**Hand-over after the visit: ten-litre spraying drone**

The customer is a dealer group that sells to growers and spraying contractors. They want a battery hexacopter for small, wet or steep fields where a tractor can't go. They expect to take 3,000 a year. It is a middle-priced product: price matters, but a machine that is down in the spraying season costs them more.

What they need:

- **Load:** ten litres of spray liquid, and about ten minutes' hover with the tank full.
- **Take-off mass:** 25 kg at most, the limit of the class their pilots are licensed for.
- **Reserve:** full thrust of at least twice the loaded weight, for gusts.
- **Power:** no more than two of the packs they already stock. These are 22.2 V, 16 Ah, 25C, 78 x 70 x 193 mm, just under 2 kg, with a QS10 socket at one end.
- **Spraying:** at least 2 L/min at 3 bar, through standard flat-fan tips with a 15 mm flange.
- **Working size:** at most 2.3 m across with the propellers turning, because they take off from farm tracks.
- **Transport:** one person makes it small without tools. It then stands between pickup wheel arches 1.1 m apart, whichever way round it is put down, and under a cover at 800 mm.
- **Ground:** it lands on stubble, so nothing but the landing gear may hang lower than 150 mm.
- **Pilot's view:** a forward picture, also at dusk.
- **Surroundings:** sun, dust, fertiliser and pesticide, and a rinse with a hose every evening.

The maker builds small powered machines. It has plastics and rubber moulding, sheet and tube work, machining and electronics assembly, with outside suppliers for castings, forgings, tooling, coatings and catalogue parts.

**Design reasoning**

**What it has to lift**

My mass budget is 15.6 kg dry with both packs. Ten litres of water make it 25.6 kg. That is already over the 25 kg limit, and I return to it at the end. Nothing has been weighed yet, so for thrust, landing and current I count 26.2 kg, or 257 N, at which each rotor hovers at 43 N. Twice that weight asks for 86 N a rotor. I size for 117 N, since 6 x 117 / 257 gives 2.7. This 117 N, 703.5 mm from the centre, is the load case for arms, folds and body. For landing I allow 3 g.

**Rotor size against the pickup**

Using the whole 2.3 m would allow 700 mm propellers on a 1,600 mm wheelbase. They would need about 14 % less ideal hover power, but the folded craft would grow to about 1.0 m and leave under 50 mm a side between the arches. I take 600 mm propellers on 1,407 mm. That is 2,007 mm over the tips, with 103 mm between neighbouring discs.

**Folding sideways, past a right angle**

Arms that fold down would swing the spray rods inward, toward tank and pump. Arms that pull off would need power plugs opened in the field. So each arm folds level, all the same way round, on a pin 354 mm from the centre.

At 90 degrees the motors would stand 512 mm out and reach 2 x (512 + 35) = 1,094 mm, which leaves no room. At 112 degrees they stand 410 mm out, and the pods fit a circle of about 900 mm. The folded motors are then only 410 mm apart, less than a propeller's length, so the blades fold back over the arms too.

**A lock that a hand can work**

At full thrust the fold carries 117 x 0.35 = 41 N m. Two filled-nylon halves meet face to face, with three vee teeth that set the rotor level. A sleeve on an M40 x 2 thread draws them together like a union nut. Across the 37 mm face the moment pulls with about 1.1 kN, which the sleeve spreads round its thread and cone. Only friction holds the sleeve, and nylon creeps: it needs a vibration test, and a catch if it turns. Seven turns free it, and it slides back as far as a rivet. The 5 mm coiled pin sits 10 mm beside the tube's axis, so most of the bore stays open for the leads. It is tight in the lug, with an estimated 1.5 N m of friction, so a folded arm stays where it is put while the craft stands still; hard braking on the road may swing it. So a 25 mm webbing strap with a cam buckle is packed with each craft. Drawn round all six pods, it holds the arms against their folded stops on the drive, and it stays in the pickup during flight. The pods' circle is 2.83 m round, so 3.2 m of strap leaves a tail to pull.

**Arm tubes**

Aluminium 6061 tube, 30 x 1 mm, sawn, drilled and anodised. Where a corner arm leaves the body the moment is about 65 N m. With the screw hole taken off, the section modulus is about 570 mm³, so the stress is 114 MPa against a yield near 240. The hole's edge sees up to three times that, so its fatigue must still be worked out. A 1.5 mm wall would have about 815 mm³ and 80 MPa, but add 0.38 kg over six arms, which the take-off limit can't spare. Bought carbon tube with that thicker wall would save only about 0.1 kg more, costs more and dislikes the bolts and rivets at each fold. So I stay with aluminium.

**One moulded body**

Two plates with spacers would be cheap to start, but leave the electronics open to spray. At 3,000 a year a mould pays. The body is a tub of PA6-GF30 with 3 mm walls. A twelve-sided rib inside it takes the arms' moments round from one to the next. Each tube lies in a moulded bed under a cap with four M4 screws. A white ASA canopy closes the tub on a sponge seal, 4 mm thick in a 2.4 mm gap.

**Drive pods**

| Per rotor | Needed | Available |
|---|---|---|
| Hover torque | 1.1 N m at 3,750 rpm | 1.3 N m rated |
| Full thrust | 3 N m at 6,200 rpm | 3 N m peak, for seconds |
| Speed | 6,200 rpm | 180 x 44.4 = 7,990 rpm unloaded |

The rotor figures are estimates until a thrust stand confirms them. Full thrust takes all the peak torque, and battery sag lowers the top speed, so 117 N isn't shown; twice the weight needs about 2.2 N m at 5,300 rpm. The outrunner drives the propeller directly, on a 10 mm shaft in two 6900 bearings. The shaft is pressed through the bell from above, so lift draws the bell against its head.

The speed controller sits under the motor. An arm then needs only two power wires and a signal pair, and the phase leads stay short. A hovering pod takes 12 x 44.4 = 533 W and gives 1.1 x 393 = 432 W, so about 100 W becomes heat. That is why the pod's upper half is die-cast aluminium, on which the transistors press through thermal pads. The lower half is cast too, since it clamps the arm.

The blades are moulded PA6-GF30 on a forged 7075 hub. At 6,200 rpm each pulls outward with about 2.1 kN. Whether the roots bear that with the lift's bending has to be calculated, then proved by an overspeed run.

**Tank, legs and packs as one stack**

The tank is blown in HDPE in one piece, so it has no joint between halves to leak. Two welded halves would allow ribs, but add a joint that sits in pesticide. Its flanks lean at 18.5 degrees, parallel to the legs, so four brackets hold it flat with eight M5 screws. The packs lie in a bay on its top and slide out to the rear.

The legs are 18 x 1.5 mm tube. At 3 g each foot takes 193 N, 174 mm outboard of the socket's mouth. That is 34 N m on 296 mm³, or 115 MPa. On a steep field one skid may take it all, up to 230 MPa and too near the yield; that landing must be worked out before release, or the wall thickened. A 2 mm wall would have 363 mm³ and 93 MPa, but add 0.20 kg over legs and skids. The skids stand 590 mm apart.

**Current**

Two packs in series give 44.4 V and 710 Wh. A loaded hover draws 73 A through an AWG6 lead that bears 91 A. Full thrust on all rotors draws 310 A for seconds; the packs give 25 x 16 = 400 A. The rotor leads have no fuses, because a blown one would stop a rotor in flight. Each controller limits its own current instead. Pump, converter and avionics supply are fused.

**Spray line**

A bought 5 L/min, 3.5 bar diaphragm pump hangs under the tank. Push-in tees feed 8 mm hoses under the side and front arms. Each ends in a rod on a silicone root, which gives way in the crop, with the tip about 240 mm below the pod. Four size 015 tips pass 0.59 L/min each at 3 bar, or 2.4 L/min together.

**Building and mending it**

1. Tank with pump, cap and battery plate; legs with skids.
2. Body with camera, leg sockets, legs, boxes, tank and power board.
3. Arm tubes, clamps and folds. Each pod is built with its lead on, which is drawn through the open arm.
4. Rods and hoses, avionics, silicone in the floor grommets, canopy; propellers and packs last.

A pod comes off with four screws once its lead is unplugged in the body and its spray hose, where it has one, is pulled off. Blades come off with two.

**Check against the brief**

- Ten litres: about 10.9 L estimated; to be measured.
- Ten minutes: 80 % of 710 Wh at 3.2 kW is 10.7 min, only 7 % over on an estimated power; to be tested, and mass cut if it falls short.
- 25 kg: **missed** with a full tank, by 0.62 kg. Within the class it may take off with 9.3 L. The thin walls of arms, legs and skids save 0.58 kg, without which the miss would be 1.2 kg. Before release, at least another 0.62 kg has to be found in body, fittings and castings; if it can't, the buyer must say whether 9.3 L will do. The 15.6 kg is a budget, so a full craft must be weighed.
- Thrust reserve: 2.7 by estimate; to be tested.
- Stocked packs: met, with two.
- 2 L/min at 3 bar: 2.4 by the tips' rating; hose and check-valve losses to be tested. The tips have the 15 mm flange.
- 2.3 m working: met, 2.01 m.
- 1.1 m and 800 mm folded: met, about 0.90 m and 717 mm; on the drive only with the strap.
- One person, no tools: all locks are turned by hand, but an arm folds fully only when the next is well on its way, so the user works round the ring in stages; to be tested.
- 150 mm clearance: pump and hoses stay about 190 mm up, but the flow meter's cable loops down to 160 mm or less; to be tested, and tied up if need be.
- View at dusk: camera with two lamps; to be tested.
- Sun, dust, chemicals and rinsing: to be tested. The motors are open and their bearings listed without seals; sealed ones must be ordered. The canopy is pliant and squeezes its seal less between screws. The three floor grommets don't grip their leads, and an evening rinse needs a jet from below too. So their bores are filled with neutral-curing silicone, worked in between the leads, and the braid on the battery and pump leads starts below the floor, where it can't draw water in. The floor then has no drain, and a folded arm leaves its inner tube open into the body, so the craft is rinsed with all arms locked. Before release the closed body must be tested with that jet, canopy seal and locked folds included; until then, no jet from below.
- Middle price: not costed; parts, moulds and labour must be, before release.

Weak spots that stay open: the tank's wall may blow too thin at the foot of the filler neck, which needs a mould trial with a programmed parison. The outer fold half is slender beside its lug, so the first arm gets a proof load, locked and unlocked. Blades are matched by mass only; if a rotor shakes, their moments must be matched too.

The further 0.62 kg saving that is due before release is not in the model yet. Nor is the strap, which must be added to the list of bought parts.

design.py (build123d, millimetres) builds the pieces and their assembly, and ends with product, the parts list, where each made piece names the folder of its shop programs. Its other words: bodies: what moves as one, the first standing still; joins: how the copies of a body hold; joints: a tree, each at 0 in the pose drawn; stops: copies that meet at the end of a range; order: each copy with the way it comes from, and how far; show: about six seconds of the product at work; slings: cloth or cord fast to two bodies; carries: the load of its use; yearly: how many are made in a year; spec: the ratings, loads, sizes and flows of such a product; drives: what moves each axis; tools: tool points with their payload; balances: it walks, flies, swims or balances; harnesses: wires and cables with their ends, holds and runs, cut to length; tolerances: datums, sizes and fits that matter, by piece. Part 1 of 4:

FILE: design.py
"""Ten-litre spraying hexacopter with six folding arms. The nose points to -y; arm 1 points to +x, and the others follow anticlockwise."""

import functools
import math

from build123d import *


# Layout
WHEELBASE = 1407
ROTOR_R = WHEELBASE / 2
ARM_Z = 615
ARMS = (1, 2, 3, 4, 5, 6)
SIDE_ARMS, CORNER_ARMS, SPRAY_ARMS, REAR_ARMS = (1, 4), (2, 3, 5, 6), (1, 4, 5, 6), (2, 3)
PROPELLER_ANGLE = {1: 88, 2: 34, 3: 147, 4: 92, 5: 145, 6: 40}
DRAFT, LEAD_IN, GATE_LAND = 1, 0.4, 1.2
KNURL = 0.02
M3_CLEAR, M4_CLEAR = 3.4, 4.5
BOLT_HOLE, TANK_BOLT_HOLE = 3.2, 5.5
TAPPING_CLEAR, TAPPING_PILOT, SMALL_PILOT = 4.2, 3.2, 2.4

# Body, about the middle of the arm plane
BODY_PLAN = ((45, 153), (110, 115.5), (124, 60))  # one quarter
BODY_CORNER_R, BODY_WALL, BODY_DEPTH, BODY_EDGE_R = 14, 3, 48, 6
BODY_DRAFT, RIM_DRAFT = 2, 0.7
RIM_Z, ARCH_Z = 26, 39  # the rim arches over the side arms
ARCH_FROM, ARCH_TO = 55, 112
RIB_T, RIB_TOP, RIB_CORNER, RIB_DRAFT = 4, -7, (109.8, 26), 0.6  # a twelve-sided rib carries the arms' moments round the body
ARM_RIB_T, RIB_PAD, ROOT_FILLET = 5.4, (1.8, 34), BODY_WALL / 2  # the rib is thicker under the arms, and rounded where it meets floor, webs and wall
BUTTRESS, BUTTRESS_Y, BUTTRESS_FOOT = (5, 12), 31.5, -43  # on the wall, at both sides of each corner arm
NOSE_PAD_Y, NOSE_PAD = -153.6, (72, 46)
CAMERA_SCREW_X, CAMERA_LEAD_D = 20, 12
NOSE_HOLES = ((-CAMERA_SCREW_X, M3_CLEAR), (0, CAMERA_LEAD_D), (CAMERA_SCREW_X, M3_CLEAR))
BOARD_Z, BOARD_POST_R, BOARD_POST_ANGLES, BOARD_INSERT_L = -36, 62, (30, 150, 210, 330), 8
MAIN_GROMMET_AT, SIDE_GROMMET_AT = (0, 54), (94, 24)
GROMMET, MAIN_GROMMET = (20, 15, 23), (25, 19, 29)  # hole, bore, flange

# Arm roots
TUBE_D, TUBE_WALL = 30, 1
INNER_TUBE_R, INNER_TUBE_L, OUTER_TUBE_L = 107, 215, 325
CORNER_CLAMP_R, SIDE_CLAMP_R = 127, 144
CLAMP_L, CLAMP_W, CLAMP_T, CLAMP_WALL, CLAMP_GAP, CLAMP_PAD_Z = 36, 53, 3.5, 3, 0.5, 9.5
CLAMP_SCREWS, CLAMP_BOSS_D, CLAMP_BOSS_Z, CLAMP_WASHER = (23, 42), 10.6, -16, (4.3, 9, 0.8)
CLAMP_INSERT = (5.6, 8, 7.1, 0.8)  # hole, length, head, head height: the head lies under the boss, so the arm's lift can't draw it out
STOP_SCREW_X, STOP_SCREW_Z = -6, 21
COVER_BOSS_X, COVER_BOSS_Z = 13, 32
BOOT_R, BOOT_D, BOOT_L = 154.4, 50, 12

# Canopy and cowls
CANOPY_WALL = 2.2
SEAL_T, SEAL_GAP, SEAL_W, SEAL_PROUD = 4, 2.4, 4, 0.6  # the softest sponge (ASTM D1056 2A0), which the thin canopy can squeeze
CANOPY_WINGS = ((0, 78, 68, 46), (60, 74, 64, 43), (115, 60, 51, 31), (165, 37, 30, 13))  # y, then the height at the middle, at WING_X and at WING_EDGE_X
WING_X, WING_EDGE_X = 80, 130
CANOPY_CROWN = ((0, 87, 76), (60, 83, 73), (115, 67, 60), (165, 41, 39))  # y, height at the middle and at its edge
CROWN_W, CANOPY_FILLET = 112, 1.2
WELL_D, WELL_WALL, WELL_FLOOR = 7, 1.5, 2
COWL_FROM, COWL_TO, COWL_W, COWL_TOP, COWL_SKIRT, COWL_WALL, COWL_ROUND = 125, 170, 62, 41, 20, 2, 13
COWL_BAND_X, COWL_BAND_H = (144.5, 147.5), 0.6

# Camera and boxes
NOSE_PANEL, NOSE_PANEL_L, NOSE_WALL = (66, 44), 16, 2.5
CAMERA, CAMERA_L, CAMERA_Z = (100, 32), 30, -3
LAMP_X, LAMP_D, LENS_D = 33.5, 18, 15
BOX, BOX_X, BOX_Y, BOX_HOLES = (70, 90, 52), 41.5, -55, ((-12, -23), (12, -23))
BOX_SOCKET = (18, -28)  # in the outer face, from the middle of its top edge

# Electronics
BOARD_T, POWER_BOARD_AF, STANDOFF_L, STANDOFF_AF = 1.6, 146, 70, 8
DECK, DECK_T, DECK_CORNER_R = (130, 84), 2, 8
DECK_SLOT, DECK_SLOT_X = (24, 4), 30
DECK_Z = BOARD_Z + BOARD_T + STANDOFF_L
FLIGHT_UNIT, POWER_UNIT, RADIO_UNIT, SIDE_UNIT_X = (52, 70, 16), (26, 44, 13), (28, 46, 13), 48
GEL_PAD, GEL_PAD_PITCH = (12, 12, 3), (36, 54)  # the flight controller floats on four of them at about 40 Hz, a third of the blades' beat
AVIONICS = {"Flight controller": ((0, 0, GEL_PAD[2]), FLIGHT_UNIT), "Power module": ((SIDE_UNIT_X, 0, 0), POWER_UNIT), "Receiver": ((-SIDE_UNIT_X, 0, 0), RADIO_UNIT)}
SOCKET_Z = 7
AVIONICS_SOCKETS = {  # JST GH: unit, front (-1) or rear (1), place across it, pins
    "throttles": ("Flight controller", -1, 0, 8), "5 V in": ("Flight controller", -1, 17, 6), "radio in": ("Flight controller", -1, -17, 4),
    "antenna": ("Flight controller", 1, -16, 6), "flow": ("Flight controller", 1, -3, 3), "modem": ("Flight controller", 1, 10, 4),
    "5 V out": ("Power module", -1, 0, 6), "radio out": ("Receiver", -1, 6, 4), "video": ("Receiver", -1, -6, 2)}
MAIN_LEAD_HOLE, MAIN_LEAD_X = 5.5, 6.5
BATTERY_VOLTS, POWER_SOCKET_R, SIGNAL_SOCKET_R = 44.4, 56, 60
FUSED_SOCKETS = ((36, 16), (20, 22), (-36, 16))  # pump, power module, converter
THROTTLE_LINES = (5, 4, 3, None, 2, 7, 1, 6)  # line 7 is the pump's
SIGNAL_ANGLE = {1: 345, 2: 45, 3: 135, 4: 195, 5: 225, 6: 315, 7: 15}

# Fold joint, about the end of the fork's thread: the sleeve is a union nut that draws the leaf against the fork
HINGE_R, FOLD_ANGLE, FORK_RELIEF = 340, 112, 149
PIN_X, PIN_Y, PIN_D, PIN_L, KNUCKLE_R, LUG_H, LUG_SLOT_X = 14, 10, 5, 26, 5.2, 16, 4
HINGE_PLAY, HINGE_BORE, SOCKET_BORE = 0.25, 28, 30.1
SOCKET_D, SOCKET_L, COLLAR_D, COLLAR_X = 37, 78, 44, (-20, -17.5)
HINGE_BOLT_X, HINGE_PAD = (-65, -33), 19.2
LOCK_THREAD, LOCK_PITCH, LOCK_TURNS, LOCK_TRAVEL, LOCK_ALLOWANCE = 40, 2, 7, 46, 0.25
RIVET_D, RIVET_HEAD, RIVET_L = 4, (8, 1.3), 6  # keeps the unscrewed sleeve captive
RIVET_HOLE = RIVET_D + 0.1  # for blind rivets to ISO 15977 and ISO 15978, which are drawn swollen into it
FORK_THREAD_END, SLEEVE_THREAD_X = -15.5, (-13.5, 3)
LEAF_D, LEAF_END, LEAF_CONE, OUTER_TUBE_X = 37.2, 59, 2, 23
LEAF_RIVET_X, LEAF_RIVET_Z, LEAF_RIVET_HEAD, LEAF_RIVET_L = (32, 47), 18, 8.4, 8  # sunk under the sleeve
LEAF_RIVET_HOLE, LEAF_FLAT = 4.2, 0.6  # the rivets (ISO 15978) swell to fill their holes; the flat keeps the gate's scar off the sleeve
TOOTH_W, TOOTH_H, TOOTH_FLANK = 5, 2, 30  # three vee teeth between the faces set the rotor level
SLEEVE_D, SLEEVE_END, SLEEVE_RIB_L, SLEEVE_RIBS = 44, 62, 42, 12
BUNG_D, BUNG_L, BUNG_HOLE, BUNG_HOLE_Z, BUNG_SLIT, BUNG_X = 28.8, 11, 7.5, -7.5, 1, -17.8

# Pod, about the point where the motor's axis crosses the tube's
POD_D, POD_H, POD_NOSE, POD_NOSE_W, POD_NECK_W = 66, 17.5, 43, 38, 47
POD_WALL, POD_GAP, POD_DRAFT = 2.2, 0.5, 2.5
POD_GASKET_T, POD_GASKET_W, BULKHEAD_T = 1.5, 3.2, 5.4
POD_PEG_X, POD_PEG_D = -28.5, 6  # clocks the pod on the tube and keeps it on
POD_TUBE_X = HINGE_R + OUTER_TUBE_X + OUTER_TUBE_L - ROTOR_R
POD_SCREW_X, POD_SCREW_Y, POD_SCREW_Z = (-36.5, -20), 18.5, -6
POD_SINK_D, POD_SINK_DRAFT, POD_WEB = 6.4, 2, (6, 9)  # the counterbores' width is at the screws' seats
POD_THREAD_END, ESC_THREAD_L, ESC_HOLE = 11.5, 5.4, 2.7
LENS_X, LENS_Z = 31, -5
TOWER_D, TOWER_TOP, TOWER_STEP_D, TOWER_BORE = 28, 40, 32, 19
BEARING, BEARING_SEAT = (10, 22, 6), 21.99  # 6900 in an M6 seat
BEARING_Z = (15.3, TOWER_TOP - BEARING[2])
STATOR_D, STATOR_H, STATOR_Z, COIL_END, STATOR_SLOTS, MAGNETS = 62, 15, 21, 2.2, 24, 28
MOTOR_D, RING_BORE, RING_Z, RING_H = 69.4, 66.4, 18.2, 21
BELL_D, BELL_TOP, BELL_WEB_Z, BELL_HUB_Z, BELL_PILOT_D, BELL_PILOT_TOP, BELL_VENTS = 66, 46, 43.5, 41, 18, 50, 6
BELL_BORE, BELL_SPIGOT_D, BELL_SPIGOT_L, BELL_FLANGE_T = 12, RING_BORE - 0.03, 2.5, 1.5
SHAFT_FOOT, SHAFT_TOP, SHAFT_HEAD_D, SHAFT_SEAT_D, SHAFT_PRESS_D = 12.8, 52, 15, 10, BELL_BORE + 0.03
SPACER = (10.2, 12, BEARING_Z[1] - BEARING_Z[0] - BEARING[2])  # between the inner rings: bore, outside, length
CIRCLIP_GROOVE, CIRCLIP_SLOT, CIRCLIP_T = 9.6, 1.1, 1  # DIN 471
ESC_Z, ESC_R, ESC_BACK, ESC_NOSE, ESC_NOSE_W = 8, 29, -12, 38.5, 28
ESC_SCREW_AT, ESC_LEAD_X, PHASE_X, PHASE_PITCH, FET_X = (16, 19.5), 3, 23, 8.5, (15.5, 30.5)
ESC_LEAD_Y, ESC_LEAD_HOLE, PHASE_HOLE = 3.6, 2.6, 2.4
PHASE_SLOT, PHASE_WIRE_D = (6, 2 * PHASE_PITCH + 6, 2.5), 2.3
FET_H, PLINTH_Z, PLINTH = 1, 12.4, (5.5, 24)

# Propeller
PROPELLER_D, PIVOT_R, POST_D = 600, 21, 10
FULL_THRUST = 117  # newtons
HUB_D, HUB_W, HUB_T, HUB_SCREW_R, HUB_SCREW_SINK = 37, 24, 7, 13, 2
HUB_BORE, HUB_SINK_D, HUB_PAD_D, HUB_PAD_H = BELL_PILOT_D + 0.03, 6.2, 19, 0.5
POST_FILLET, POST_TIP_D, POST_TIP_H, POST_THREAD_L = 1, 6, 2.3, 11  # the tips locate the tie plate
BLADE_ROOT_D, BLADE_ROOT_T, TIE_T, TIE_W = 22, 8, 2.5, 18
TIE_HOLE, BLADE_WASHER = POST_TIP_D + 0.1, (12.1, 18, 0.5)
SHIM, WAVE_WASHER, WAVE_H = (10.1, 16, 0.5), (10.2, 16, 0.2), 0.8  # the wave washer is 1.23 high when free
BLADE_Z = BELL_TOP + HUB_T + BLADE_WASHER[2] + BLADE_ROOT_T / 2
TIE_Z = BLADE_Z + BLADE_ROOT_T / 2 + SHIM[2] + WAVE_H
BLADE_LAND, BLADE_SWING, BLADE_STOW = 0.9, (-130, 139), 84
# A pair of blades, matched by mass, lifts 43 N at 3750 rpm with 1.1 N m, and 117 N at 6200 rpm with 3 N m.
BLADE_ROWS = (  # from the pivot: leading edge, trailing edge, thickness, pitch angle, rise, camber
    (6, 7, -7, 6.2, 0, 0, 0), (17, 9, -9, 5.8, 5, 0, 0), (33, 15, -19, 5, 18, 0.5, 0.7), (55, 21, -30, 4.3, 20, 1, 1.3), (90, 23, -33, 3.8, 17, 1.5, 1.4), (135, 20, -29, 3.2, 13, 2, 1.1),
    (180, 16, -24, 2.6, 10.5, 2.5, 0.9), (220, 12, -20, 2.1, 8.5, 3, 0.7), (250, 9, -16, 1.8, 7.5, 3.5, 0.5), (268, 5, -14, 1.5, 7, 4, 0.3), (PROPELLER_D / 2 - PIVOT_R, -2, -11, 1.1, 7, 4.5, 0.1))

# Drop rod, in the pod's heights
ADAPTER_D, ADAPTER_H, ADAPTER_SCREW_Y, ADAPTER_POCKET = 36, 14, 12.8, 3.2
BLANKING_PLUG = (7, 1, 3.6, 4.6, 3)  # head, its height, shank, barb, its length; in the adapter's holes of the rear pods
ROOT_D, ROOT_END = 20, -71
ROOT_FLANGE_D, ROOT_FLANGE_T, ROOT_CORE_D = 31.6, 4, 10
ROD_D, ROD_WALL, ROD_TOP, ROD_L = 12, 1, -46, 152
ROD_SLOT, ROD_SLOT_Z = (24, 7), -93
ROD_KEY_D, ROD_KEY_Z = 5, -60  # two pips of the root catch in a cross hole
FEED_TUBE, FEED_FOOT, FEED_RISE, FEED_BEND_R, FEED_ANGLE, FEED_TAIL = (6, 4), -212, 104, 25, 58, 42
REDUCER_L, REDUCER_GRIP = 38, 13
NOZZLE_TOP, VALVE_Z, NOZZLE_SHOULDER, NOZZLE_END, NOZZLE_EAR_AT = -182, -216, -233, -245, (10, -187)
NOZZLE_THREAD, NOZZLE_PITCH, TIP_FLANGE_D = 17.5, 1.6, 15  # 11/16-16 nozzle cap and 15 mm tip flange
NOZZLE_CAP_D, NOZZLE_CAP_H, NOZZLE_CAP_DEPTH, NOZZLE_THREAD_L = 27, 20, 15, 12.4
VALVE_HEADING = {1: 180, 4: 0, 5: 95, 6: 100}

# Mast
MAST_ARM, MAST_R, MAST_D, MAST_WALL, MAST_FOOT_Z, MAST_L = 4, 200, 14, 1, 21, 64
MAST_RING_W, MAST_SCREW_Z, ANTENNA_D, SEAT_H, ANTENNA_H = 18, -22, 42, 9, 8

# Landing gear
LEG_D, LEG_WALL, SPLAY, LEG_TOP_X, LEG_Y = 18, 1.5, 18.5, 110, 65
FITTING_D, FITTING_BORE = 24, 18.1
CUSHION_D, CUSHION_L, CUSHION_END, CUSHION_TAPER, SKID_L = 26, 66, 4, 24, 492
FLOOR_Z = ARM_Z - BODY_DEPTH
LEG_SPAN = (FLOOR_Z - CUSHION_D / 2) / math.cos(math.radians(SPLAY))
LEG_START, LEG_L = 7, 565
LEG_SOCKET_L, LEG_BOLT_AT, FLANGE_T, FLANGE_W, SOCKET_EAR_Z, SOCKET_EARS = 36, 25, 5, 50, (-18, -31), (5, 6.8)
FLANGE_SCREW_X, FLANGE_SCREW_Y = (-22, -6), 19
TEE_L, TEE_H, EAR_Y, EAR_Z, SLIT, EAR_NEAR, EAR_FAR = 34, 44, 14.5, 38.5, 1.2, 4.6, 7.4
SOCKET_BOLT_SEAT, TEE_BOLT_SEAT, SOCKET_SLIT_TOP, OUTER_EAR_X = 12.2, 12.2, -10, 15
BRACKET_AT, BRACKET_L, BRACKET_EAR_X, BRACKET_EAR_Y, BRACKET_EAR_Z = 205, 38, 16, 5, (-9, 9)
BRACKET_FOOT, BRACKET_BOLT_Y, BRACKET_PIN_D = (52, 36, 4.5), 19.5, 3  # the pin crosses the leg on the neutral axis of a landing's bending

# Tank, about its widest line
TANK_Z, TANK_WALL, TANK_ROUND, TANK_BLEND = 343, 3, 12, 8
CHINE_X, SHOULDER_Z = 147.5, 58  # the hull's corners lie TANK_ROUND inside its skin
TANK_LEVELS = ((SHOULDER_Z, CHINE_X - SHOULDER_Z * math.tan(math.radians(SPLAY)), -100, 88), (0, CHINE_X, -106, 94), (-60, 55, -125, 92))  # height, half width, front, rear
FRONT_SWEEP, REAR_SWEEP, TANK_END_X = 0.65, 0.5, 40
SPINE_W, SPINE_TOP, KEEL_Z, KEEL_END, SPINE_ROUND = 136, 64, -78, 104, 11
FILLER_Y, FILLER_TOP, FILLER_MOUTH, LOST_DOME = -232, 102.5, 88, 12
# The necks' moulded threads: root diameter, depth, crest width, pitch, and the height at which each starts
FILLER_THREAD, OUTLET_THREAD = (100, 2, 1.8, 6, 84.5), (29, 1.5, 1.2, 4, -98)
FILLER_LUGS, FILLER_LUG_ANGLE, OUTLET_TURNS = 4, 25, 2  # the filler's thread is interrupted, so that it strips from the mould
NECK_FOOT_R, NECK_FLANK, NECK_PLAY = 3, 15, 0.4  # the caps clear root and crest by the play
CHIN_TOP, CHIN_FOOT_Y = 30, -180
CHIN_INSERTS, CHIN_PANEL, CHIN_PANEL_Z, CHIN_ARCH, CHIN_BEVEL = ((25, 4), (35, -28), (36, -65)), (88, 60, 1.5), -19.5, 36, 30
OUTLET_Y, SUMP_D, SUMP_TOP, SUMP_FOOT_D, SUMP_Z, OUTLET_END = -160, 100, -42, 46, -87, -102
BAY_W, BAY_FRONT, BAY_Z = 178, -108, 55
CAP_D, CAP_H, CAP_WALL, CAP_RIBS = 112, 33, 3, 18
GASKET_T, GASKET_GAP, FILLER_GASKET_T, FILLER_GASKET_GAP = 2, 1.6, 3, 2.1  # the sponge of the filler takes 70 N, which a hand gives
CAP_RUN_OUT, OUTLET_RUN_OUT = 1.5, -0.25  # where the caps' grooves end in full wall, in turns from the start of the neck's thread
VENT_THREAD, VENT_PITCH, VENT_BOSS_D, VENT_BOSS_H = 12, 1.5, 36, 6
TETHER_T, TETHER_W, TETHER_REACH, TETHER_EYE, TETHER_FOOT = 1.5, 16, 63, (18.5, 32), (32, 5.6, 2)
BAND_Z, BAND_H, BAND_LUG_Y, BAND_SCREW_X, BAND_SCREW_Z = 67, 7, -57.5, 12.5, 71
BAND_PILOT, BAND_PILOT_L, BAND_SLIT, TETHER_HOLE = 1.7, 7.5, 4, 2.4
FILLER_GASKET, OUTLET_GASKET, TIP_GASKET = (92, FILLER_THREAD[0] + 2), (21, OUTLET_THREAD[0] + 0.2), (8, 15)  # the filler's is cut oversize, so that it stays in the lifted cap
TIP_GASKET_T, TIP_GASKET_GAP = 1.5, 1.2
STRAINER_D, STRAINER_FLANGE_D, STRAINER_T, STRAINER_DEPTH = FILLER_MOUTH - 2 * TANK_WALL - 1, 90, 1.5, 45
OUTLET_CAP_D, OUTLET_CAP_H, OUTLET_CAP_RIM, PORT_THREAD, PORT_PITCH = 40, 27.5, 13, 9.73, 0.907  # G1/8
ELBOW_DROP, ELBOW_REACH = 15, 23
# Blind, knurled inserts are melted into closed pockets of the wall, since the blow mould takes none
BIG_NUT, SMALL_NUT = (5, 12, 15, 0.5, 11), (4, 9, 10, 1.5, 9)  # thread, pocket, flange, flange height, depth
NUT_NOSE_R, NUT_FLOOR, NUT_ROOM = 3, 1, 1  # the room under an insert takes the melt, so that its flange seats

# Batteries
PACK, PACK_X, PACK_Y, PACK_CAP_L = (78, 193, 70), 41.5, -1, 8
TRAY, TRAY_T, TRAY_Y, TRAY_CORNER_R, TRAY_SCREWS = (162, 212), 2, 6, 8, (120, 180)
TRAY_HOLE, TRAY_SCREW_L, TRAY_COLLAR = 5.6, 10, (9.4, 0.8)  # wide holes under the collars of ISO 7380-2 screws take up the blown tank's scatter
TRAY_SLOT, TRAY_SLOT_X, TRAY_SLOT_PITCH, TRAY_SLOTS, TRAY_SLOT_ANGLE = (48, 6), 38, 14, 7, 25
PAD, PAD_PITCH = (150, 18, 5), 146
PLUG, PLUG_PITCH, PLUG_NOSE = (40, 20, 26), 18, 14  # QS10
STRAP_Y, STRAP_W, STRAP_T = (-66, 74), 20, 1.2

# Pump and hoses
PUMP_Y, PUMP_SCREWS, PUMP_PORT_Y, PUMP_PORT_Z, PUMP_AXIS_Z, PUMP_BARB = 55, (62, 56), -45, -16, -28, (28, 44)
HOSE, STUB_HOSE, HOSE_TIE_R, HOSE_TIE_ANGLE = (8, 5), (12, 8), 500, 30
SUCTION_STUB, DELIVERY_STUB = (20, 40, 22, 45), (50, 40, 30, 14)  # straight, bend radius, angle, straight
METER_L, METER_BARB, BARB_D, COUPLING_L, NIPPLE_L, EAR_CLAMP_W = 30, 12, 8.6, 30, 17, 7
BRANCH_L, BRANCH_D = 20, 14.5
HANGING_TEES = (((-192, -30, 408), (3, 0, 4), (0, 1, 0)), ((-177, -45, 518), (-3, 4, 0), (0, 0, -1)))  # middle, run and branch
MAIN_HOSE_BOW, RISER_BOW = (85, 150), (25, 25)
TIED_TEE_AT, TIED_TEE_ANGLE, TIE_STRAP = 92, 35, (3.6, 1.2)

X_WAY, Y_WAY = Plane.YZ, Plane.ZX
ADD, CUT, KEEP = Mode.ADD, Mode.SUBTRACT, Mode.INTERSECT


def sin(angle):
    return math.sin(math.radians(angle))


def cos(angle):
    return math.cos(math.radians(angle))


def tan(angle):
    return math.tan(math.radians(angle))


def facing(origin, z_dir, x_dir=None):
    """A place whose z axis points along z_dir."""
    return Plane(origin=origin, x_dir=x_dir, z_dir=z_dir).location


def grid(x_pitch, y_pitch):
    return [(i * x_pitch / 2, j * y_pitch / 2) for i in (-1, 1) for j in (-1, 1)]


def turned(profile, way=Plane.XY, mode=ADD):
    """Revolves a profile of (radius, height) about the normal of way, into the part being built."""
    section = Face(Wire.make_polygon([(r, 0, z) for r, z in profile]))
    add(way * Solid.revolve(section, 360, Axis.Z), mode=mode)


def peg(d, start, end, way=Plane.XY, mode=ADD, draft=0):
    """A round boss or hole, d across at start, that narrows toward end by its draft."""
    turned([(0, start), (d / 2, start), (d / 2 - abs(end - start) * tan(draft), end), (0, end)], way, mode)


def bore(d, start, end, way=Plane.XY, draft=0):
    peg(d, start, end, way, CUT, draft)


def tapped(d, pitch, mouth, floor):
    """A blind thread along z from mouth to floor; the drill goes two pitches further."""
    down, core = math.copysign(1, floor - mouth), (d - pitch) / 2
    turned([(0, mouth), (d / 2, mouth), (d / 2, floor), (core, floor), (core, floor + down * 2 * pitch), (0, floor + down * (2 * pitch + 0.6 * core))], mode=CUT)


def nut_wall(d, pitch, mouth, end, threaded):
    """The profile of an inside thread from its end to its countersunk mouth, or of the core hole before it is cut."""
    core, step = (d - pitch) / 2, math.copysign(1, end - mouth)
    cut = [(core, end), (d / 2, end), (d / 2, mouth + step * LEAD_IN)] if threaded else [(core, mouth + step * (pitch / 2 + LEAD_IN))]
    return [*cut, (d / 2 + LEAD_IN, mouth)]


def outline(points, radius=0):
    """A flat polygon with rounded corners."""
    face = Face(Wire.make_polygon([(x, y, 0) for x, y in points]))
    return face.fillet_2d(radius, face.vertices()) if radius else face


def oblong(width, length, radius=0, x=0, y=0):
    return outline([(x + i * width / 2, y + j * length / 2) for i, j in ((-1, -1), (1, -1), (1, 1), (-1, 1))], radius)


def slab(face, start, end, way=Plane.XY, mode=ADD, draft=0):
    """Extrudes a flat outline from start to end along the normal of way; it narrows toward end by its draft."""
    solid = Solid.extrude(Pos(0, 0, start) * face.faces()[0], (0, 0, end - start))
    if draft:
        sides = [side for side in solid.faces() if abs(side.normal_at().Z) < 0.5]
        solid = solid.draft(sides, Plane((0, 0, start), z_dir=(0, 0, end - start)), draft)
    add(way * solid, mode=mode)


def parted(face, half, way=Plane.XY, mode=ADD, draft=DRAFT):
    """Extrudes an outline to both sides of a mould's parting."""
    with BuildPart(mode=Mode.PRIVATE) as both:
        slab(face, 0, half, draft=draft)
        slab(face, 0, -half, draft=draft)
    add(way * both.part, mode=mode)


def block(x0, x1, y0, y1, z0, z1, mode=ADD):
    add(Solid.make_box(x1 - x0, y1 - y0, z1 - z0, Plane((x0, y0, z0))), mode=mode)


def top_edges(builder, axis=Axis.Z, end=-1):
    return builder.faces().sort_by(axis)[end].outer_wire().edges()


def creases(part):
    """The edges of a solid at which its faces meet at an angle."""
    found = {}
    for face in part.faces():
        for edge in face.edges():
            if edge.length > 0.001:
                found.setdefault(edge, []).append(face.normal_at(edge.position_at(0.5)))
    return [edge for edge, normals in found.items() if len(normals) == 2 and normals[0].get_angle(normals[1]) > 3]


# ---------------------------------------------------------------- body


def arm_angle(arm):
    return 60 * (arm - 1)


def clamp_place(arm):
    """The side clamps sit outside the wall and are turned end for end."""
    side = arm in SIDE_ARMS
    return Rot(0, 0, arm_angle(arm)) * Pos(SIDE_CLAMP_R if side else CORNER_CLAMP_R, 0, 0) * Rot(0, 0, 180 * side)


def body_plan(inset=0):
    half = [(x, -y) for x, y in BODY_PLAN] + list(BODY_PLAN[::-1])
    face = outline(half + [(-x, -y) for x, y in half], BODY_CORNER_R)
    return Face(face.outer_wire().offset_2d(-inset)) if inset else face


def under_rim(lift=0, mode=KEEP):
    """All that lies below the rim's line, raised by lift."""
    line = [(-400, RIM_Z), (-ARCH_TO, RIM_Z), (-ARCH_FROM, ARCH_Z), (ARCH_FROM, ARCH_Z), (ARCH_TO, RIM_Z), (400, RIM_Z)]
    slab(outline([(y, z + lift) for y, z in line] + [(400, -200), (-400, -200)]), -400, 400, X_WAY, mode)


def half_barrel(d, x0, x1, side, mode=ADD):
    """The half of a cylinder along x that lies above (side 1) or below (side -1) the arm plane."""
    add(Rot(90 * (side - 1), 0, 0) * Solid.make_cylinder(d / 2, x1 - x0, X_WAY.offset(x0), 180), mode=mode)


BOARD_POSTS = [(BOARD_POST_R * cos(a), BOARD_POST_R * sin(a)) for a in BOARD_POST_ANGLES]
BOX_SCREWS = [(side * BOX_X + x, BOX_Y + y) for side in (-1, 1) for x, y in BOX_HOLES]
SOCKET_SCREWS = [(i * (LEG_TOP_X + x), j * LEG_Y + k * FLANGE_SCREW_Y) for i in (1, -1) for j in (-1, 1) for x in FLANGE_SCREW_X for k in (-1, 1)]
GROMMETS = [SIDE_GROMMET_AT, (-SIDE_GROMMET_AT[0], SIDE_GROMMET_AT[1])]
PEDESTAL = (CLAMP_L, CLAMP_W + 2)


def pedestal_pocket():
    """The hollow under a corner arm's saddle, open to the underside."""
    with BuildPart() as pocket:
        slab(oblong(PEDESTAL[0] - 4, PEDESTAL[1] - 4, 3), -BODY_DEPTH - 1, -CLAMP_T, draft=DRAFT)
        peg(TUBE_D + 2 * CLAMP_WALL, -CLAMP_L, CLAMP_L, X_WAY, CUT)
        fillet([edge for edge in creases(pocket.part) if edge.center().Z > -BODY_DEPTH], ROOT_FILLET)
        with Locations(*grid(*CLAMP_SCREWS)):
            peg(CLAMP_BOSS_D, 0, CLAMP_BOSS_Z, mode=CUT, draft=DRAFT)
    return pocket.part


def rib_plan(under, between):
    """A twelve-sided outline, by the distances of its sides from the centre: under the arms, and between them."""
    half = (between - under * cos(30)) / sin(30)
    corners = [Vector(under, y).rotate(Axis.Z, arm_angle(arm)) for arm in ARMS for y in (-half, half)]
    return outline([(corner.X, corner.Y) for corner in corners])


def body_ribs():
    """The twelve-sided rib, the pedestals of the corner arms, and the webs that tie both to the wall."""
    foot, (rib_x, rib_y) = BODY_WALL - BODY_DEPTH - 0.5, RIB_CORNER
    between, lean = rib_x * cos(30) + rib_y * sin(30), (RIB_TOP - foot) * tan(RIB_DRAFT)
    web, pedestal, pad, half = RIB_T - 0.4, PEDESTAL[0] / 2 + 0.8, RIB_PAD[0], RIB_PAD[1] / 2
    with BuildPart() as ribs:
        slab(rib_plan(rib_x + ARM_RIB_T / 2, between + RIB_T / 2), foot, RIB_TOP, draft=RIB_DRAFT)
        slab(rib_plan(rib_x - ARM_RIB_T / 2 + lean, between - RIB_T / 2 + lean), RIB_TOP, foot, mode=CUT, draft=RIB_DRAFT)
        with Locations(*[Rot(0, 0, arm_angle(arm)) * Pos(0, y) for arm in SIDE_ARMS for y in (-rib_y, rib_y)]):
            slab(oblong(50, web, x=rib_x + 24), foot, -0.5, draft=RIB_DRAFT)  # webs of a side arm
        with Locations(*[Rot(0, 0, arm_angle(arm)) * Pos(rib_x - ARM_RIB_T / 2, 0) for arm in CORNER_ARMS]):
            slab(outline([(-pad, -half), (pad, -half - 4 * pad), (pad, half + 4 * pad), (-pad, half)]), foot, RIB_TOP, draft=RIB_DRAFT)  # pad under the tube's notch
        with Locations(*[clamp_place(arm) for arm in CORNER_ARMS]):
            slab(oblong(60, PEDESTAL[1] + 1.6, x=30 - pedestal), foot, 0, draft=DRAFT)  # pedestal, run out through the wall
            slab(oblong(40, 2 * rib_y - web + 1.2, x=20 + PEDESTAL[0] / 2), 0, foot, mode=CUT, draft=DRAFT)  # room between its webs
        slab(body_plan(BODY_WALL / 2), 0, foot, mode=KEEP, draft=BODY_DRAFT)
    return ribs.part


@functools.cache
def make_body(drilled=True):
    floor = BODY_WALL - BODY_DEPTH
    wall_x, rib_y = BODY_PLAN[2][0], RIB_CORNER[1]
    ribs, pocket = body_ribs(), pedestal_pocket()
    with BuildPart() as bay:
        slab(body_plan(BODY_WALL), 0, floor, draft=BODY_DRAFT)
        fillet(top_edges(bay, end=0), BODY_EDGE_R - BODY_WALL)
        add(ribs, mode=CUT)
        fillet([edge for edge in creases(bay.part) if edge.center().Z < RIB_TOP - 1], ROOT_FILLET)
        slab(body_plan(BODY_WALL - 45 * tan(RIM_DRAFT)), 45, 0, draft=RIM_DRAFT)
    with BuildPart() as outrigger:  # the saddle of a side arm, with two gussets
        tip = SIDE_CLAMP_R + CLAMP_L / 2
        half_barrel(TUBE_D + 2 * CLAMP_WALL, wall_x - 2, tip - 0.5, -1)
        slab(outline([(wall_x - 2, -CLAMP_W / 2), (tip, -CLAMP_W / 2), (tip, CLAMP_W / 2), (wall_x - 2, CLAMP_W / 2)]), 0, -CLAMP_T, draft=DRAFT)
        with BuildPart():
            for y in (-rib_y + 0.5, rib_y - 0.5):
                slab(oblong(tip - wall_x + 2, RIB_T + 0.4, x=(tip + wall_x) / 2 - 2, y=y), 0, -42, draft=RIB_DRAFT)
            slab(outline([(wall_x - 5, -42), (tip, -15), (tip, -50), (wall_x - 5, -50)]), -30, 30, Plane.XZ, CUT)
        with Locations(*[(SIDE_CLAMP_R + x, y) for x, y in grid(*CLAMP_SCREWS)]):
            bore(CLAMP_INSERT[2] + 1.4, -42, CLAMP_BOSS_Z, draft=DRAFT)
            peg(CLAMP_BOSS_D, -1, CLAMP_BOSS_Z, draft=DRAFT)
    with BuildPart() as seat:  # the tube's bed in it
        peg(TUBE_D, wall_x - 2, 180, X_WAY)
        split(bisect_by=Plane((wall_x + 0.1, 0, 0), z_dir=(cos(DRAFT), 0, sin(DRAFT))))
        block(0, 200, -20, 20, 0, 20, CUT)
    with BuildPart() as buttress:
        slab(oblong(2 * BUTTRESS[0], BUTTRESS[1], 4, x=-BUTTRESS[0] / 2), 0, BUTTRESS_FOOT, draft=BODY_DRAFT)
        fillet(top_edges(buttress, end=0), 1.5)
    with BuildPart() as body:
        slab(body_plan(), 0, -BODY_DEPTH, draft=BODY_DRAFT)
        fillet(top_edges(body, end=0), BODY_EDGE_R)
        with Locations(*[Rot(0, 0, arm_angle(arm)) for arm in SIDE_ARMS]):
            add(outrigger.part)
        fillet([edge for edge in creases(body.part) if abs(abs(edge.center().X) - wall_x) < 1 and -35 < edge.center().Z < -1], ROOT_FILLET)
        slab(body_plan(), 0, ARCH_Z + 3, draft=RIM_DRAFT)
        with Locations(*[Rot(0, 0, arm_angle(arm)) * Pos(BOOT_R, side * BUTTRESS_Y) for arm in CORNER_ARMS for side in (-1, 1)]):
            add(buttress.part)
        add(bay.part, mode=CUT)
        under_rim()
        with Locations(*[clamp_place(arm) for arm in CORNER_ARMS]):
            bore(TUBE_D, -PEDESTAL[0] / 2 - 4, 0, X_WAY)
        with PolarLocations(0, len(ARMS)):
            slab(oblong(7, 3.4, x=INNER_TUBE_R - 0.5), floor - 1, -13.2, draft=DRAFT)  # the tube's stop
        with Locations(*grid(2 * LEG_TOP_X + sum(FLANGE_SCREW_X), 2 * (LEG_Y - FLANGE_SCREW_Y)), *grid(2 * LEG_TOP_X + sum(FLANGE_SCREW_X), 2 * (LEG_Y + FLANGE_SCREW_Y))):
            slab(oblong(37, RIB_T), floor - 0.1, floor + 12, draft=DRAFT)  # ties the leg's bosses to rib and wall
        with Locations(*SOCKET_SCREWS):
            peg(9, floor - 1, floor + 13, draft=DRAFT)
        with Locations(*BOARD_POSTS):
            peg(10.4, floor - 1, BOARD_Z, draft=DRAFT)
            bore(5, BOARD_Z, floor)
        with Locations(*[clamp_place(arm) for arm in CORNER_ARMS]):
            add(pocket, mode=CUT)
        with Locations(*[Rot(0, 0, arm_angle(arm)) for arm in SIDE_ARMS]):
            bore(TUBE_D, INNER_TUBE_R, wall_x + 1 if drilled else INNER_TUBE_R + 6, X_WAY)
            add(seat.part, mode=CUT)
        with Locations(*[Rot(0, 0, arm_angle(arm)) for arm in CORNER_ARMS]):
            bore(TUBE_D, INNER_TUBE_R, 180 if drilled else CORNER_CLAMP_R + CLAMP_L / 2 + 2, X_WAY)
        with Locations(*[clamp_place(arm) * Pos(x, y) for arm in ARMS for x, y in grid(*CLAMP_SCREWS)]):
            bore(M4_CLEAR, 0, CLAMP_BOSS_Z, draft=RIB_DRAFT)
            bore(CLAMP_INSERT[0], CLAMP_BOSS_Z, CLAMP_BOSS_Z + CLAMP_INSERT[1] + 1)
        with Locations(*SOCKET_SCREWS):
            bore(TAPPING_PILOT, -BODY_DEPTH, 13.5 - BODY_DEPTH, draft=0.6)
        with Locations(*BOX_SCREWS):
            bore(M3_CLEAR, -BODY_DEPTH, floor)
        with Locations(*GROMMETS):
            bore(GROMMET[0], -BODY_DEPTH, floor)
        with Locations(MAIN_GROMMET_AT):
            bore(MAIN_GROMMET[0], -BODY_DEPTH, floor)
        slab(oblong(*NOSE_PAD, 6), -NOSE_PAD_Y - 2.4, -NOSE_PAD_Y, Plane.XZ, draft=5)
        for x, d in NOSE_HOLES:
            with Locations((x, 0, CAMERA_Z)):
                bore(d, NOSE_PAD_Y, NOSE_PAD_Y + 6, Y_WAY)
    return body.part


def make_arm_clamp(drilled=True):
    top = CLAMP_GAP + CLAMP_T
    with BuildPart() as clamp:
        half_barrel(TUBE_D + 2 * CLAMP_WALL, -CLAMP_L, CLAMP_L, 1)
        slab(oblong(CLAMP_L, CLAMP_W), CLAMP_GAP, TUBE_D, mode=KEEP, draft=DRAFT)
        slab(oblong(CLAMP_L, CLAMP_W, 5), CLAMP_GAP, top, draft=DRAFT)
        with Locations(*grid(CLAMP_SCREWS[0], CLAMP_SCREWS[1] - 6)):
            slab(oblong(10, 16, 4), top - 1, CLAMP_PAD_Z, draft=DRAFT)
        with Locations((STOP_SCREW_X, 0)):
            peg(8.4, 12, STOP_SCREW_Z, draft=DRAFT)
            if drilled:
                bore(3, 0, STOP_SCREW_Z)
        with Locations((COVER_BOSS_X, 0)):
            peg(8.8, 12, COVER_BOSS_Z, draft=DRAFT)
            bore(4, COVER_BOSS_Z, COVER_BOSS_Z - 6.2)
            bore(3.6, COVER_BOSS_Z, COVER_BOSS_Z - 14, draft=DRAFT)
        bore(TUBE_D, -CLAMP_L, CLAMP_L, X_WAY)
        with Locations(*grid(*CLAMP_SCREWS)):
            bore(M4_CLEAR + 0.1, CLAMP_PAD_Z, 0, draft=RIB_DRAFT)
    return clamp.part


def make_arm_boot():
    outer, inner = BOOT_D / 2, TUBE_D / 2 - 0.8
    with BuildPart() as boot:
        turned([(outer - 3, 0), (outer, 0), (outer - 0.5, BOOT_L - 3), (outer - 3, BOOT_L), (inner + 1, BOOT_L), (inner, BOOT_L - 1), (inner, 3.2), (inner + 1, 2), (inner + 2.5, 2),
                (inner + 3, BOOT_L - 3), (outer - 4.5, BOOT_L - 3), (outer - 3.4, BOOT_L - 4.2)])
    return boot.part


def canopy_form(inset):
    """The canopy's solid form: domed wings and a raised crown, trimmed to the body's plan."""
    def both_ways(rows):
        return [(-row[0], *row[1:]) for row in rows[:0:-1]] + list(rows)

    def section(y, points, foot):
        arch = Edge.make_spline([Vector(x, y, z) for x, z in points])
        (x0, z0), (x1, z1) = points[0], points[-1]
        corners = [(x1, y, z1), (foot, y, z1 - 60), (-foot, y, z0 - 60), (x0, y, z0)]
        return Wire([arch, *[Edge.make_line(a, b) for a, b in zip(corners, corners[1:])]])

    drop, half = 1.08 * inset, CROWN_W / 2 - inset / 2
    wings = [section(y, [(-WING_EDGE_X, c - drop), (-WING_X, b - drop), (0, a - drop), (WING_X, b - drop), (WING_EDGE_X, c - drop)], WING_EDGE_X) for y, a, b, c in both_ways(CANOPY_WINGS)]
    crown = [section(y, [(-half, b - drop), (0, a - drop), (half, b - drop)], half + 45) for y, a, b in both_ways(CANOPY_CROWN)]
    with BuildPart() as form:
        add(Solid.make_loft(wings))
        add(Solid.make_loft(crown))
        slab(body_plan(inset - 0.3), RIM_Z - 10, 100, mode=KEEP, draft=1.5)
    return form.part


def screw_well(top):
    """The tube of a sunk screw, standing on a clamp's boss."""
    peg(WELL_D + 2 * WELL_WALL + 2 * (top - COVER_BOSS_Z) * tan(DRAFT), top, COVER_BOSS_Z, draft=DRAFT)


def screw_well_hole(top):
    seat = COVER_BOSS_Z + WELL_FLOOR
    bore(WELL_D + 2 * (top - seat) * tan(DRAFT), top, seat, draft=DRAFT)
    bore(M3_CLEAR, COVER_BOSS_Z - 1, top)


COVER_SCREWS = [clamp_place(arm) * Pos(COVER_BOSS_X, 0) for arm in ARMS]
CANOPY_SCREWS = [COVER_SCREWS[arm - 1] for arm in CORNER_ARMS]


def make_canopy():
    outer, middle, room = (canopy_form(inset) for inset in (0, CANOPY_WALL / 2, CANOPY_WALL))
    with BuildPart() as hollow:
        add(room)
        fillet([edge for edge in creases(hollow.part) if edge.center().Z > RIM_Z], CANOPY_FILLET)
    with BuildPart() as wells:
        with Locations(*CANOPY_SCREWS):
            screw_well(60)
        add(middle, mode=KEEP)
    with BuildPart() as canopy:
        add(outer)
        crown_lines = ShapeList(edge for edge in creases(canopy.part) if edge.length > BODY_PLAN[0][1]).sort_by(Axis.X)
        fillet([crown_lines[0], crown_lines[-1]], CANOPY_FILLET)  # the crown's feet
        add(hollow.part, mode=CUT)
        under_rim(SEAL_GAP, CUT)
        add(wells.part)
        with Locations(*CANOPY_SCREWS):
            screw_well_hole(60)
    return canopy.part


def make_canopy_seal():
    """A ring of sponge, glued on the rim. It is wider than the rim and the canopy's edge, which sink into it equally."""
    with BuildPart() as seal:
        slab(body_plan(-SEAL_PROUD), 0, 60)
        slab(body_plan(SEAL_W - SEAL_PROUD), 0, 60, mode=CUT)
        under_rim((SEAL_GAP + SEAL_T) / 2)
        under_rim((SEAL_GAP - SEAL_T) / 2, CUT)
    return seal.part


def cowl_form(inset):
    with BuildPart() as form:
        slab(oblong(2 * (COWL_TO - inset), COWL_W - 2 * inset), -COWL_SKIRT, COWL_TOP - inset, draft=DRAFT)
        fillet(form.edges().filter_by(Axis.Y).group_by(Axis.Z)[-1], COWL_ROUND - inset)
        fillet([e for e in form.edges() if abs(e.center().Y) > 10 and e.center().Z > 1 - COWL_SKIRT], 7 - inset)
    return form.part


def cowl_end(mode=CUT):
    """All that lies behind the cowl's end, where it meets the body."""
    slab(outline([(-200, -COWL_SKIRT), (COWL_FROM, -COWL_SKIRT), (COWL_FROM + 100 * tan(RIM_DRAFT), 100 - COWL_SKIRT), (-200, 100 - COWL_SKIRT)]), -COWL_W, COWL_W, Plane.XZ, mode)


def cowl_slot(mode):
    """The notch by which the cowl drops over the arm."""
    gap = TUBE_D + 1
    peg(gap, COWL_TO - 10, COWL_TO + 30, X_WAY, mode)
    slab(outline([(-gap / 2, 0), (gap / 2, 0), (gap / 2 + 2, -30), (-gap / 2 - 2, -30)]), COWL_TO - 10, COWL_TO + 30, X_WAY, mode)


def make_side_cowl():
    band, outer, room = (cowl_form(inset) for inset in (-COWL_BAND_H, 0, COWL_WALL))
    with BuildPart() as cowl:
        add(band)
        slab(oblong(COWL_BAND_X[1] - COWL_BAND_X[0], 2 * COWL_W, x=sum(COWL_BAND_X) / 2), -COWL_SKIRT, COWL_TOP + 2, mode=KEEP, draft=RIB_DRAFT)
        add(outer)
        add(room, mode=CUT)
        cowl_end()
        cowl_slot(CUT)
        with Locations(COVER_SCREWS[0]):
            screw_well(COWL_TOP - 1)
            screw_well_hole(COWL_TOP)
    return cowl.part


def make_nose_panel():
    """Stands on the body's front pad and carries the camera; z points forward."""
    width, height = NOSE_PANEL
    with BuildPart() as hollow:
        slab(oblong(width - 2 * NOSE_WALL, height - 2 * NOSE_WALL, 8 - NOSE_WALL), 0, NOSE_PANEL_L - NOSE_WALL, draft=8)
        fillet(top_edges(hollow), NOSE_WALL / 2)
    with BuildPart() as panel:
        slab(oblong(width, height, 8), 0, GATE_LAND)
        slab(oblong(width, height, 8), GATE_LAND, NOSE_PANEL_L, draft=8)
        fillet(top_edges(panel), 3)
        add(hollow.part, mode=CUT)
        with Locations((-CAMERA_SCREW_X, CAMERA_Z), (CAMERA_SCREW_X, CAMERA_Z)):
            peg(8, NOSE_PANEL_L - 1, 0, draft=DRAFT)
            bore(M3_CLEAR + 0.4, 0, NOSE_PANEL_L, draft=0.7)
        with Locations((0, CAMERA_Z)):
            bore(CAMERA_LEAD_D, 0, NOSE_PANEL_L)
    return panel.part


def make_power_board():
    with BuildPart() as board:
        with BuildSketch():
            RegularPolygon(POWER_BOARD_AF / 2, 12, major_radius=False, rotation=15)
            with Locations(*BOARD_POSTS):
                Circle(M4_CLEAR / 2, mode=CUT)
            with Locations(MAIN_GROMMET_AT), GridLocations(2 * MAIN_LEAD_X, 0, 2, 1):
                Circle(MAIN_LEAD_HOLE / 2, mode=CUT)
        extrude(amount=BOARD_T)
    return board.part


def make_avionics_deck():
    with BuildPart() as deck:
        with BuildSketch():
            RectangleRounded(*DECK, DECK_CORNER_R)
            with Locations(*BOARD_POSTS):
                Circle(M4_CLEAR / 2, mode=CUT)
            with Locations((-DECK_SLOT_X, 0), (DECK_SLOT_X, 0)):
                SlotOverall(*DECK_SLOT, rotation=90, mode=CUT)
        extrude(amount=DECK_T)
    return deck.part


# ---------------------------------------------------------------- arms

INNER_TUBE_STOP_HOLE = CORNER_CLAMP_R + STOP_SCREW_X - INNER_TUBE_R
SIDE_TUBE_STOP_HOLE = SIDE_CLAMP_R - STOP_SCREW_X - INNER_TUBE_R
INNER_TUBE_BOLTS = [HINGE_R + x - INNER_TUBE_R for x in HINGE_BOLT_X]
RIVET_X = SLEEVE_END + LOCK_TRAVEL + RIVET_HEAD[0] / 2
OUTER_TUBE_PEG_HOLE = OUTER_TUBE_L + POD_PEG_X - POD_TUBE_X
LEAF_RIVETS = [Rot(turn, 0, 0) * Pos(x, 0, LEAF_RIVET_Z) for turn in (0, 180) for x in LEAF_RIVET_X]
LEAF_RIVET_SINK = (LEAF_RIVET_HEAD - RIVET_HOLE) / 2 * tan(30)

SOCKET_FLOOR = INNER_TUBE_R + INNER_TUBE_L - HINGE_R


def tube(d, wall, length):
    turned([(d / 2 - wall, 0), (d / 2, 0), (d / 2, length), (d / 2 - wall, length)], X_WAY)


def make_inner_tube():
    with BuildPart() as arm:
        tube(TUBE_D, TUBE_WALL, INNER_TUBE_L)
        with Locations((INNER_TUBE_STOP_HOLE, 0), (SIDE_TUBE_STOP_HOLE, 0)):
            bore(BOLT_HOLE, 0, TUBE_D)
        with Locations(*[(x, 0) for x in INNER_TUBE_BOLTS]):
            bore(BOLT_HOLE, -TUBE_D, TUBE_D, Y_WAY)
    return arm.part


def make_outer_tube():
    """The leaf's rivets and the pod's peg are drilled in one jig, so the rotor's axis stands parallel to the hinge pin."""
    with BuildPart() as arm:
        tube(TUBE_D, TUBE_WALL, OUTER_TUBE_L)
        with Locations((RIVET_X - OUTER_TUBE_X, 0)):
            bore(RIVET_HOLE, 0, -TUBE_D, Y_WAY)
        with Locations(*[(x - OUTER_TUBE_X, 0) for x in LEAF_RIVET_X]):
            bore(RIVET_HOLE, -TUBE_D, TUBE_D)
        with Locations((OUTER_TUBE_PEG_HOLE, 0)):
            bore(POD_PEG_D, 0, TUBE_D)
    return arm.part


def hinge_teeth(high, inner, outer, mode):
    """Vee teeth that stand back from the hinge's face: above, below and opposite the pin."""
    root, tip = TOOTH_W / 2, TOOTH_W / 2 - high * tan(TOOTH_FLANK)
    with Locations(*[Rot(angle, 0, 0) for angle in (0, 90, 180)]):
        slab(outline([(PIN_X, -root), (PIN_X, root), (PIN_X - high, tip), (PIN_X - high, -tip)]), inner, outer, mode=mode)


def fold_relief(first, last):
    """Cuts away all between two angles about the pin, except the knuckle."""
    rim = [(PIN_X + 80 * cos(angle), PIN_Y + 80 * sin(angle)) for angle in (first + (last - first) * k / 4 for k in range(5))]
    knuckle = Face(Wire.make_circle(KNUCKLE_R, Plane((PIN_X, PIN_Y, 0))))
    slab(outline([(PIN_X, PIN_Y), *rim]) - knuckle, -30, 30, mode=CUT)


def make_hinge_fork(drilled=True):
    """The fixed half: socket, collar, thread and two ears. Its end face stops the arm straight, and its relief stops it folded."""
    r, collar, nose, back = SOCKET_D / 2, COLLAR_D / 2, LEAF_D / 2, PIN_X - KNUCKLE_R
    with BuildPart() as socket:  # drafted, with six straight ribs that centre the tube
        seat = SOCKET_BORE / 2
        turned([(0, -SOCKET_L), (seat + 0.8, -SOCKET_L), (seat + 0.15, SOCKET_FLOOR), (HINGE_BORE / 2 + 0.3, SOCKET_FLOOR), (HINGE_BORE / 2, back), (HINGE_BORE / 2 + 0.2, 30), (0, 30)])
        with PolarLocations(0, 6, start_angle=30):
            slab(outline([(seat + 1, 0.3 - SOCKET_L), (seat, 3 - SOCKET_L), (seat, SOCKET_FLOOR), (seat + 1, SOCKET_FLOOR)]), -1.2, 1.2, Plane.XZ, CUT)
        block(PIN_Y - KNUCKLE_R, 30, -30, 30, back, 30, CUT)
    with BuildPart() as fork:
        turned([(0, -SOCKET_L), (r - 1, -SOCKET_L), (r, 2 - SOCKET_L), (r, COLLAR_X[0] - 1.5), (collar, COLLAR_X[0]), (collar, COLLAR_X[1]), (LOCK_THREAD / 2, COLLAR_X[1]), (LOCK_THREAD / 2, -1.3), (nose, 0),
                (nose, 30), (0, 30)], X_WAY)
        with Locations(*[(x, 0) for x in HINGE_BOLT_X]):
            peg(7, -HINGE_PAD, HINGE_PAD, Y_WAY)
            if drilled:
                bore(BOLT_HOLE, -HINGE_PAD, HINGE_PAD, Y_WAY)
        add(X_WAY * socket.part, mode=CUT)
        fold_relief(-90, FORK_RELIEF)
        hinge_teeth(TOOTH_H + 0.3, HINGE_BORE / 2 - 1, nose + 1, CUT)
        block(LUG_SLOT_X, 30, 0, 30, -LUG_H / 2 - HINGE_PLAY, LUG_H / 2 + HINGE_PLAY, CUT)
        with Locations((PIN_X, PIN_Y)):
            bore(PIN_D, -30, 30)
    return fork.part


def make_hinge_leaf():
    """The folding half: a lug that is tight on the pin, and the socket in which the outer tube is bonded and riveted. The sleeve's cone hoops its mouth."""
    r, seat, hole = LEAF_D / 2, SOCKET_BORE / 2, LEAF_RIVET_HOLE / 2
    relief, back = FORK_RELIEF - FOLD_ANGLE, PIN_Y + KNUCKLE_R
    with BuildPart() as passage:
        turned([(0, 0), (HINGE_BORE / 2 + 0.3, 0), (HINGE_BORE / 2, OUTER_TUBE_X), (seat, OUTER_TUBE_X), (seat, LEAF_END - 1), (seat + 0.5, LEAF_END), (0, LEAF_END)], X_WAY)
        slab(outline([(0, PIN_Y - KNUCKLE_R), (PIN_X + 2, PIN_Y - KNUCKLE_R), (OUTER_TUBE_X, PIN_Y + 0.5), (OUTER_TUBE_X, 30), (0, 30)]), -LUG_H / 2, LUG_H / 2, mode=CUT)
    with BuildPart() as leaf:
        turned([(0, 0), (r, 0), (r, 30), (r - 0.2, LEAF_END - LEAF_CONE), (r - 0.2 - LEAF_CONE, LEAF_END), (0, LEAF_END)], X_WAY)
        add(passage.part, mode=CUT)
        fold_relief(relief, 270)
        slab(outline([(PIN_X, PIN_Y), (PIN_X + KNUCKLE_R / tan(relief), back), (PIN_X, back)]), -LUG_H / 2, LUG_H / 2)  # a web backs the lug, on which the unlocked arm hangs
        hinge_teeth(TOOTH_H, HINGE_BORE / 2 + 0.5, r - 0.5, ADD)
        with Locations((PIN_X, PIN_Y)):
            bore(PIN_D, -30, 30)
            for side in (-1, 1):
                bore(2 * (KNUCKLE_R + HINGE_PLAY), side * LUG_H / 2, side * 30)
        block(0, LEAF_END, -r - 1, LEAF_FLAT - r, -r, r, CUT)
        with Locations(*LEAF_RIVETS):
            turned([(0, -5), (hole, -5), (hole, (hole - LEAF_RIVET_HEAD / 2) * tan(30)), (LEAF_RIVET_HEAD / 2 + 1 / tan(30), 1), (0, 1)], mode=CUT)
    return leaf.part


def make_lock_sleeve(threaded=True):
    r, lip, cone, mouth = SLEEVE_D / 2, TUBE_D / 2 + 0.35, LEAF_D / 2 - 0.2, SLEEVE_THREAD_X[0]
    with BuildPart() as sleeve:
        turned([(r + 0.8, mouth), (r + 1, 0), (r, SLEEVE_RIB_L), (r - 0.6, SLEEVE_END - 3), (r - 3, SLEEVE_END), (lip, SLEEVE_END), (lip, LEAF_END + 0.2),
                (cone - LEAF_CONE - 0.2, LEAF_END + 0.2), (cone + 0.3, LEAF_END - LEAF_CONE - 0.3), *nut_wall(LOCK_THREAD + LOCK_ALLOWANCE, LOCK_PITCH, *SLEEVE_THREAD_X, threaded)])
        with PolarLocations(0, SLEEVE_RIBS):
            slab(oblong(3, 6, 1, x=r + 0.3), 0, SLEEVE_RIB_L, draft=0.8)
    return sleeve.part


def make_lead_bung():
    """Seals both the outer tube and the pod's bulkhead, and grips the lead, which is pressed in through the slit on a bead of silicone."""
    r, half = BUNG_D / 2, BUNG_L / 2
    with BuildPart() as bung:
        turned([(0, -half), (r - 1, -half), (r - 0.1, 1.5 - half), (r, 0), (r - 0.1, half - 1.5), (r - 1, half), (0, half)])
        with Locations((-BUNG_HOLE_Z, 0)):
            bore(BUNG_HOLE, -half, half)
        for end in (-half, half):
            slab(oblong(r, BUNG_SLIT, x=r), end, 0, mode=CUT, draft=DRAFT)
    return bung.part


# ---------------------------------------------------------------- pods

POD_SCREWS = [(x, j * POD_SCREW_Y) for x in POD_SCREW_X for j in (-1, 1)]
ESC_SCREWS = [(ESC_SCREW_AT[0], j * ESC_SCREW_AT[1]) for j in (-1, 1)]
ADAPTER_SCREWS = [(0, j * ADAPTER_SCREW_Y) for j in (-1, 1)]
HUB_SCREWS = [(HUB_SCREW_R * cos(a), HUB_SCREW_R * sin(a)) for a in (45, 135, 225, 315)]
PIVOTS = [(PIVOT_R, 0), (-PIVOT_R, 0)]


@functools.cache
def pod_plan(inset):
    """A drum between the tube's neck and the lamp's nose."""
    with BuildSketch() as plan:
        Circle(POD_D / 2 - inset)
        add(oblong(POD_NOSE - 2 * inset, POD_NOSE_W - 2 * inset, 7 - inset, x=POD_NOSE / 2))
        add(oblong(POD_NOSE - 2 * inset, POD_NECK_W - 2 * inset, 7 - inset, x=-POD_NOSE / 2))
        fillet([v for v in plan.vertices() if abs(math.hypot(v.X, v.Y) - POD_D / 2 + inset) < 0.01 and abs(v.Y) > 1], 4 + inset)
    return plan.sketch


@functools.cache
def pod_form(inset, side):
    """Half of the pod's solid form."""
    plan = pod_plan(inset)
    with BuildPart() as form:
        slab(plan, side * POD_GAP, side * (POD_H - inset), draft=POD_DRAFT)
        fillet(top_edges(form, end=-(side > 0)), 3.4 - inset)
    return form.part


def pod_shell(side):
    """A half shell with four screw bosses and two saddles for the tube. The inner one is the bulkhead that stops the tube and shuts the controller's bay."""
    outer, middle, room = (pod_form(inset, side) for inset in (0, POD_WALL / 2, POD_WALL))
    with BuildPart() as saddles:
        for x, thick in ((POD_SCREW_X[0], 3.8), (POD_TUBE_X, BULKHEAD_T)):
            slab(oblong(thick, POD_D, x=x), side * POD_H, side * POD_GAP, draft=2)
        with Locations(*POD_SCREWS):
            peg(9.6, side * POD_H, side * POD_GAP, draft=2)
        if side < 0:  # the cover's counterbored bosses join the wall fully
            for j in (-1, 1):
                for x, y in ((POD_SCREW_X[0] - POD_WEB[0] / 2, POD_SCREW_Y), (POD_SCREW_X[1], POD_SCREW_Y + POD_WEB[1] / 2)):
                    slab(oblong(*POD_WEB, x=x, y=j * y), -POD_H, -POD_GAP, draft=2)
        add(middle, mode=KEEP)
    with BuildPart() as shell:
        add(outer)
        add(room, mode=CUT)
        add(saddles.part)
        bore(TUBE_D, -POD_NOSE - 1, POD_TUBE_X, X_WAY)
        bore(TUBE_D - 2 * TUBE_WALL, POD_TUBE_X, POD_TUBE_X + BULKHEAD_T, X_WAY)
    return shell.part
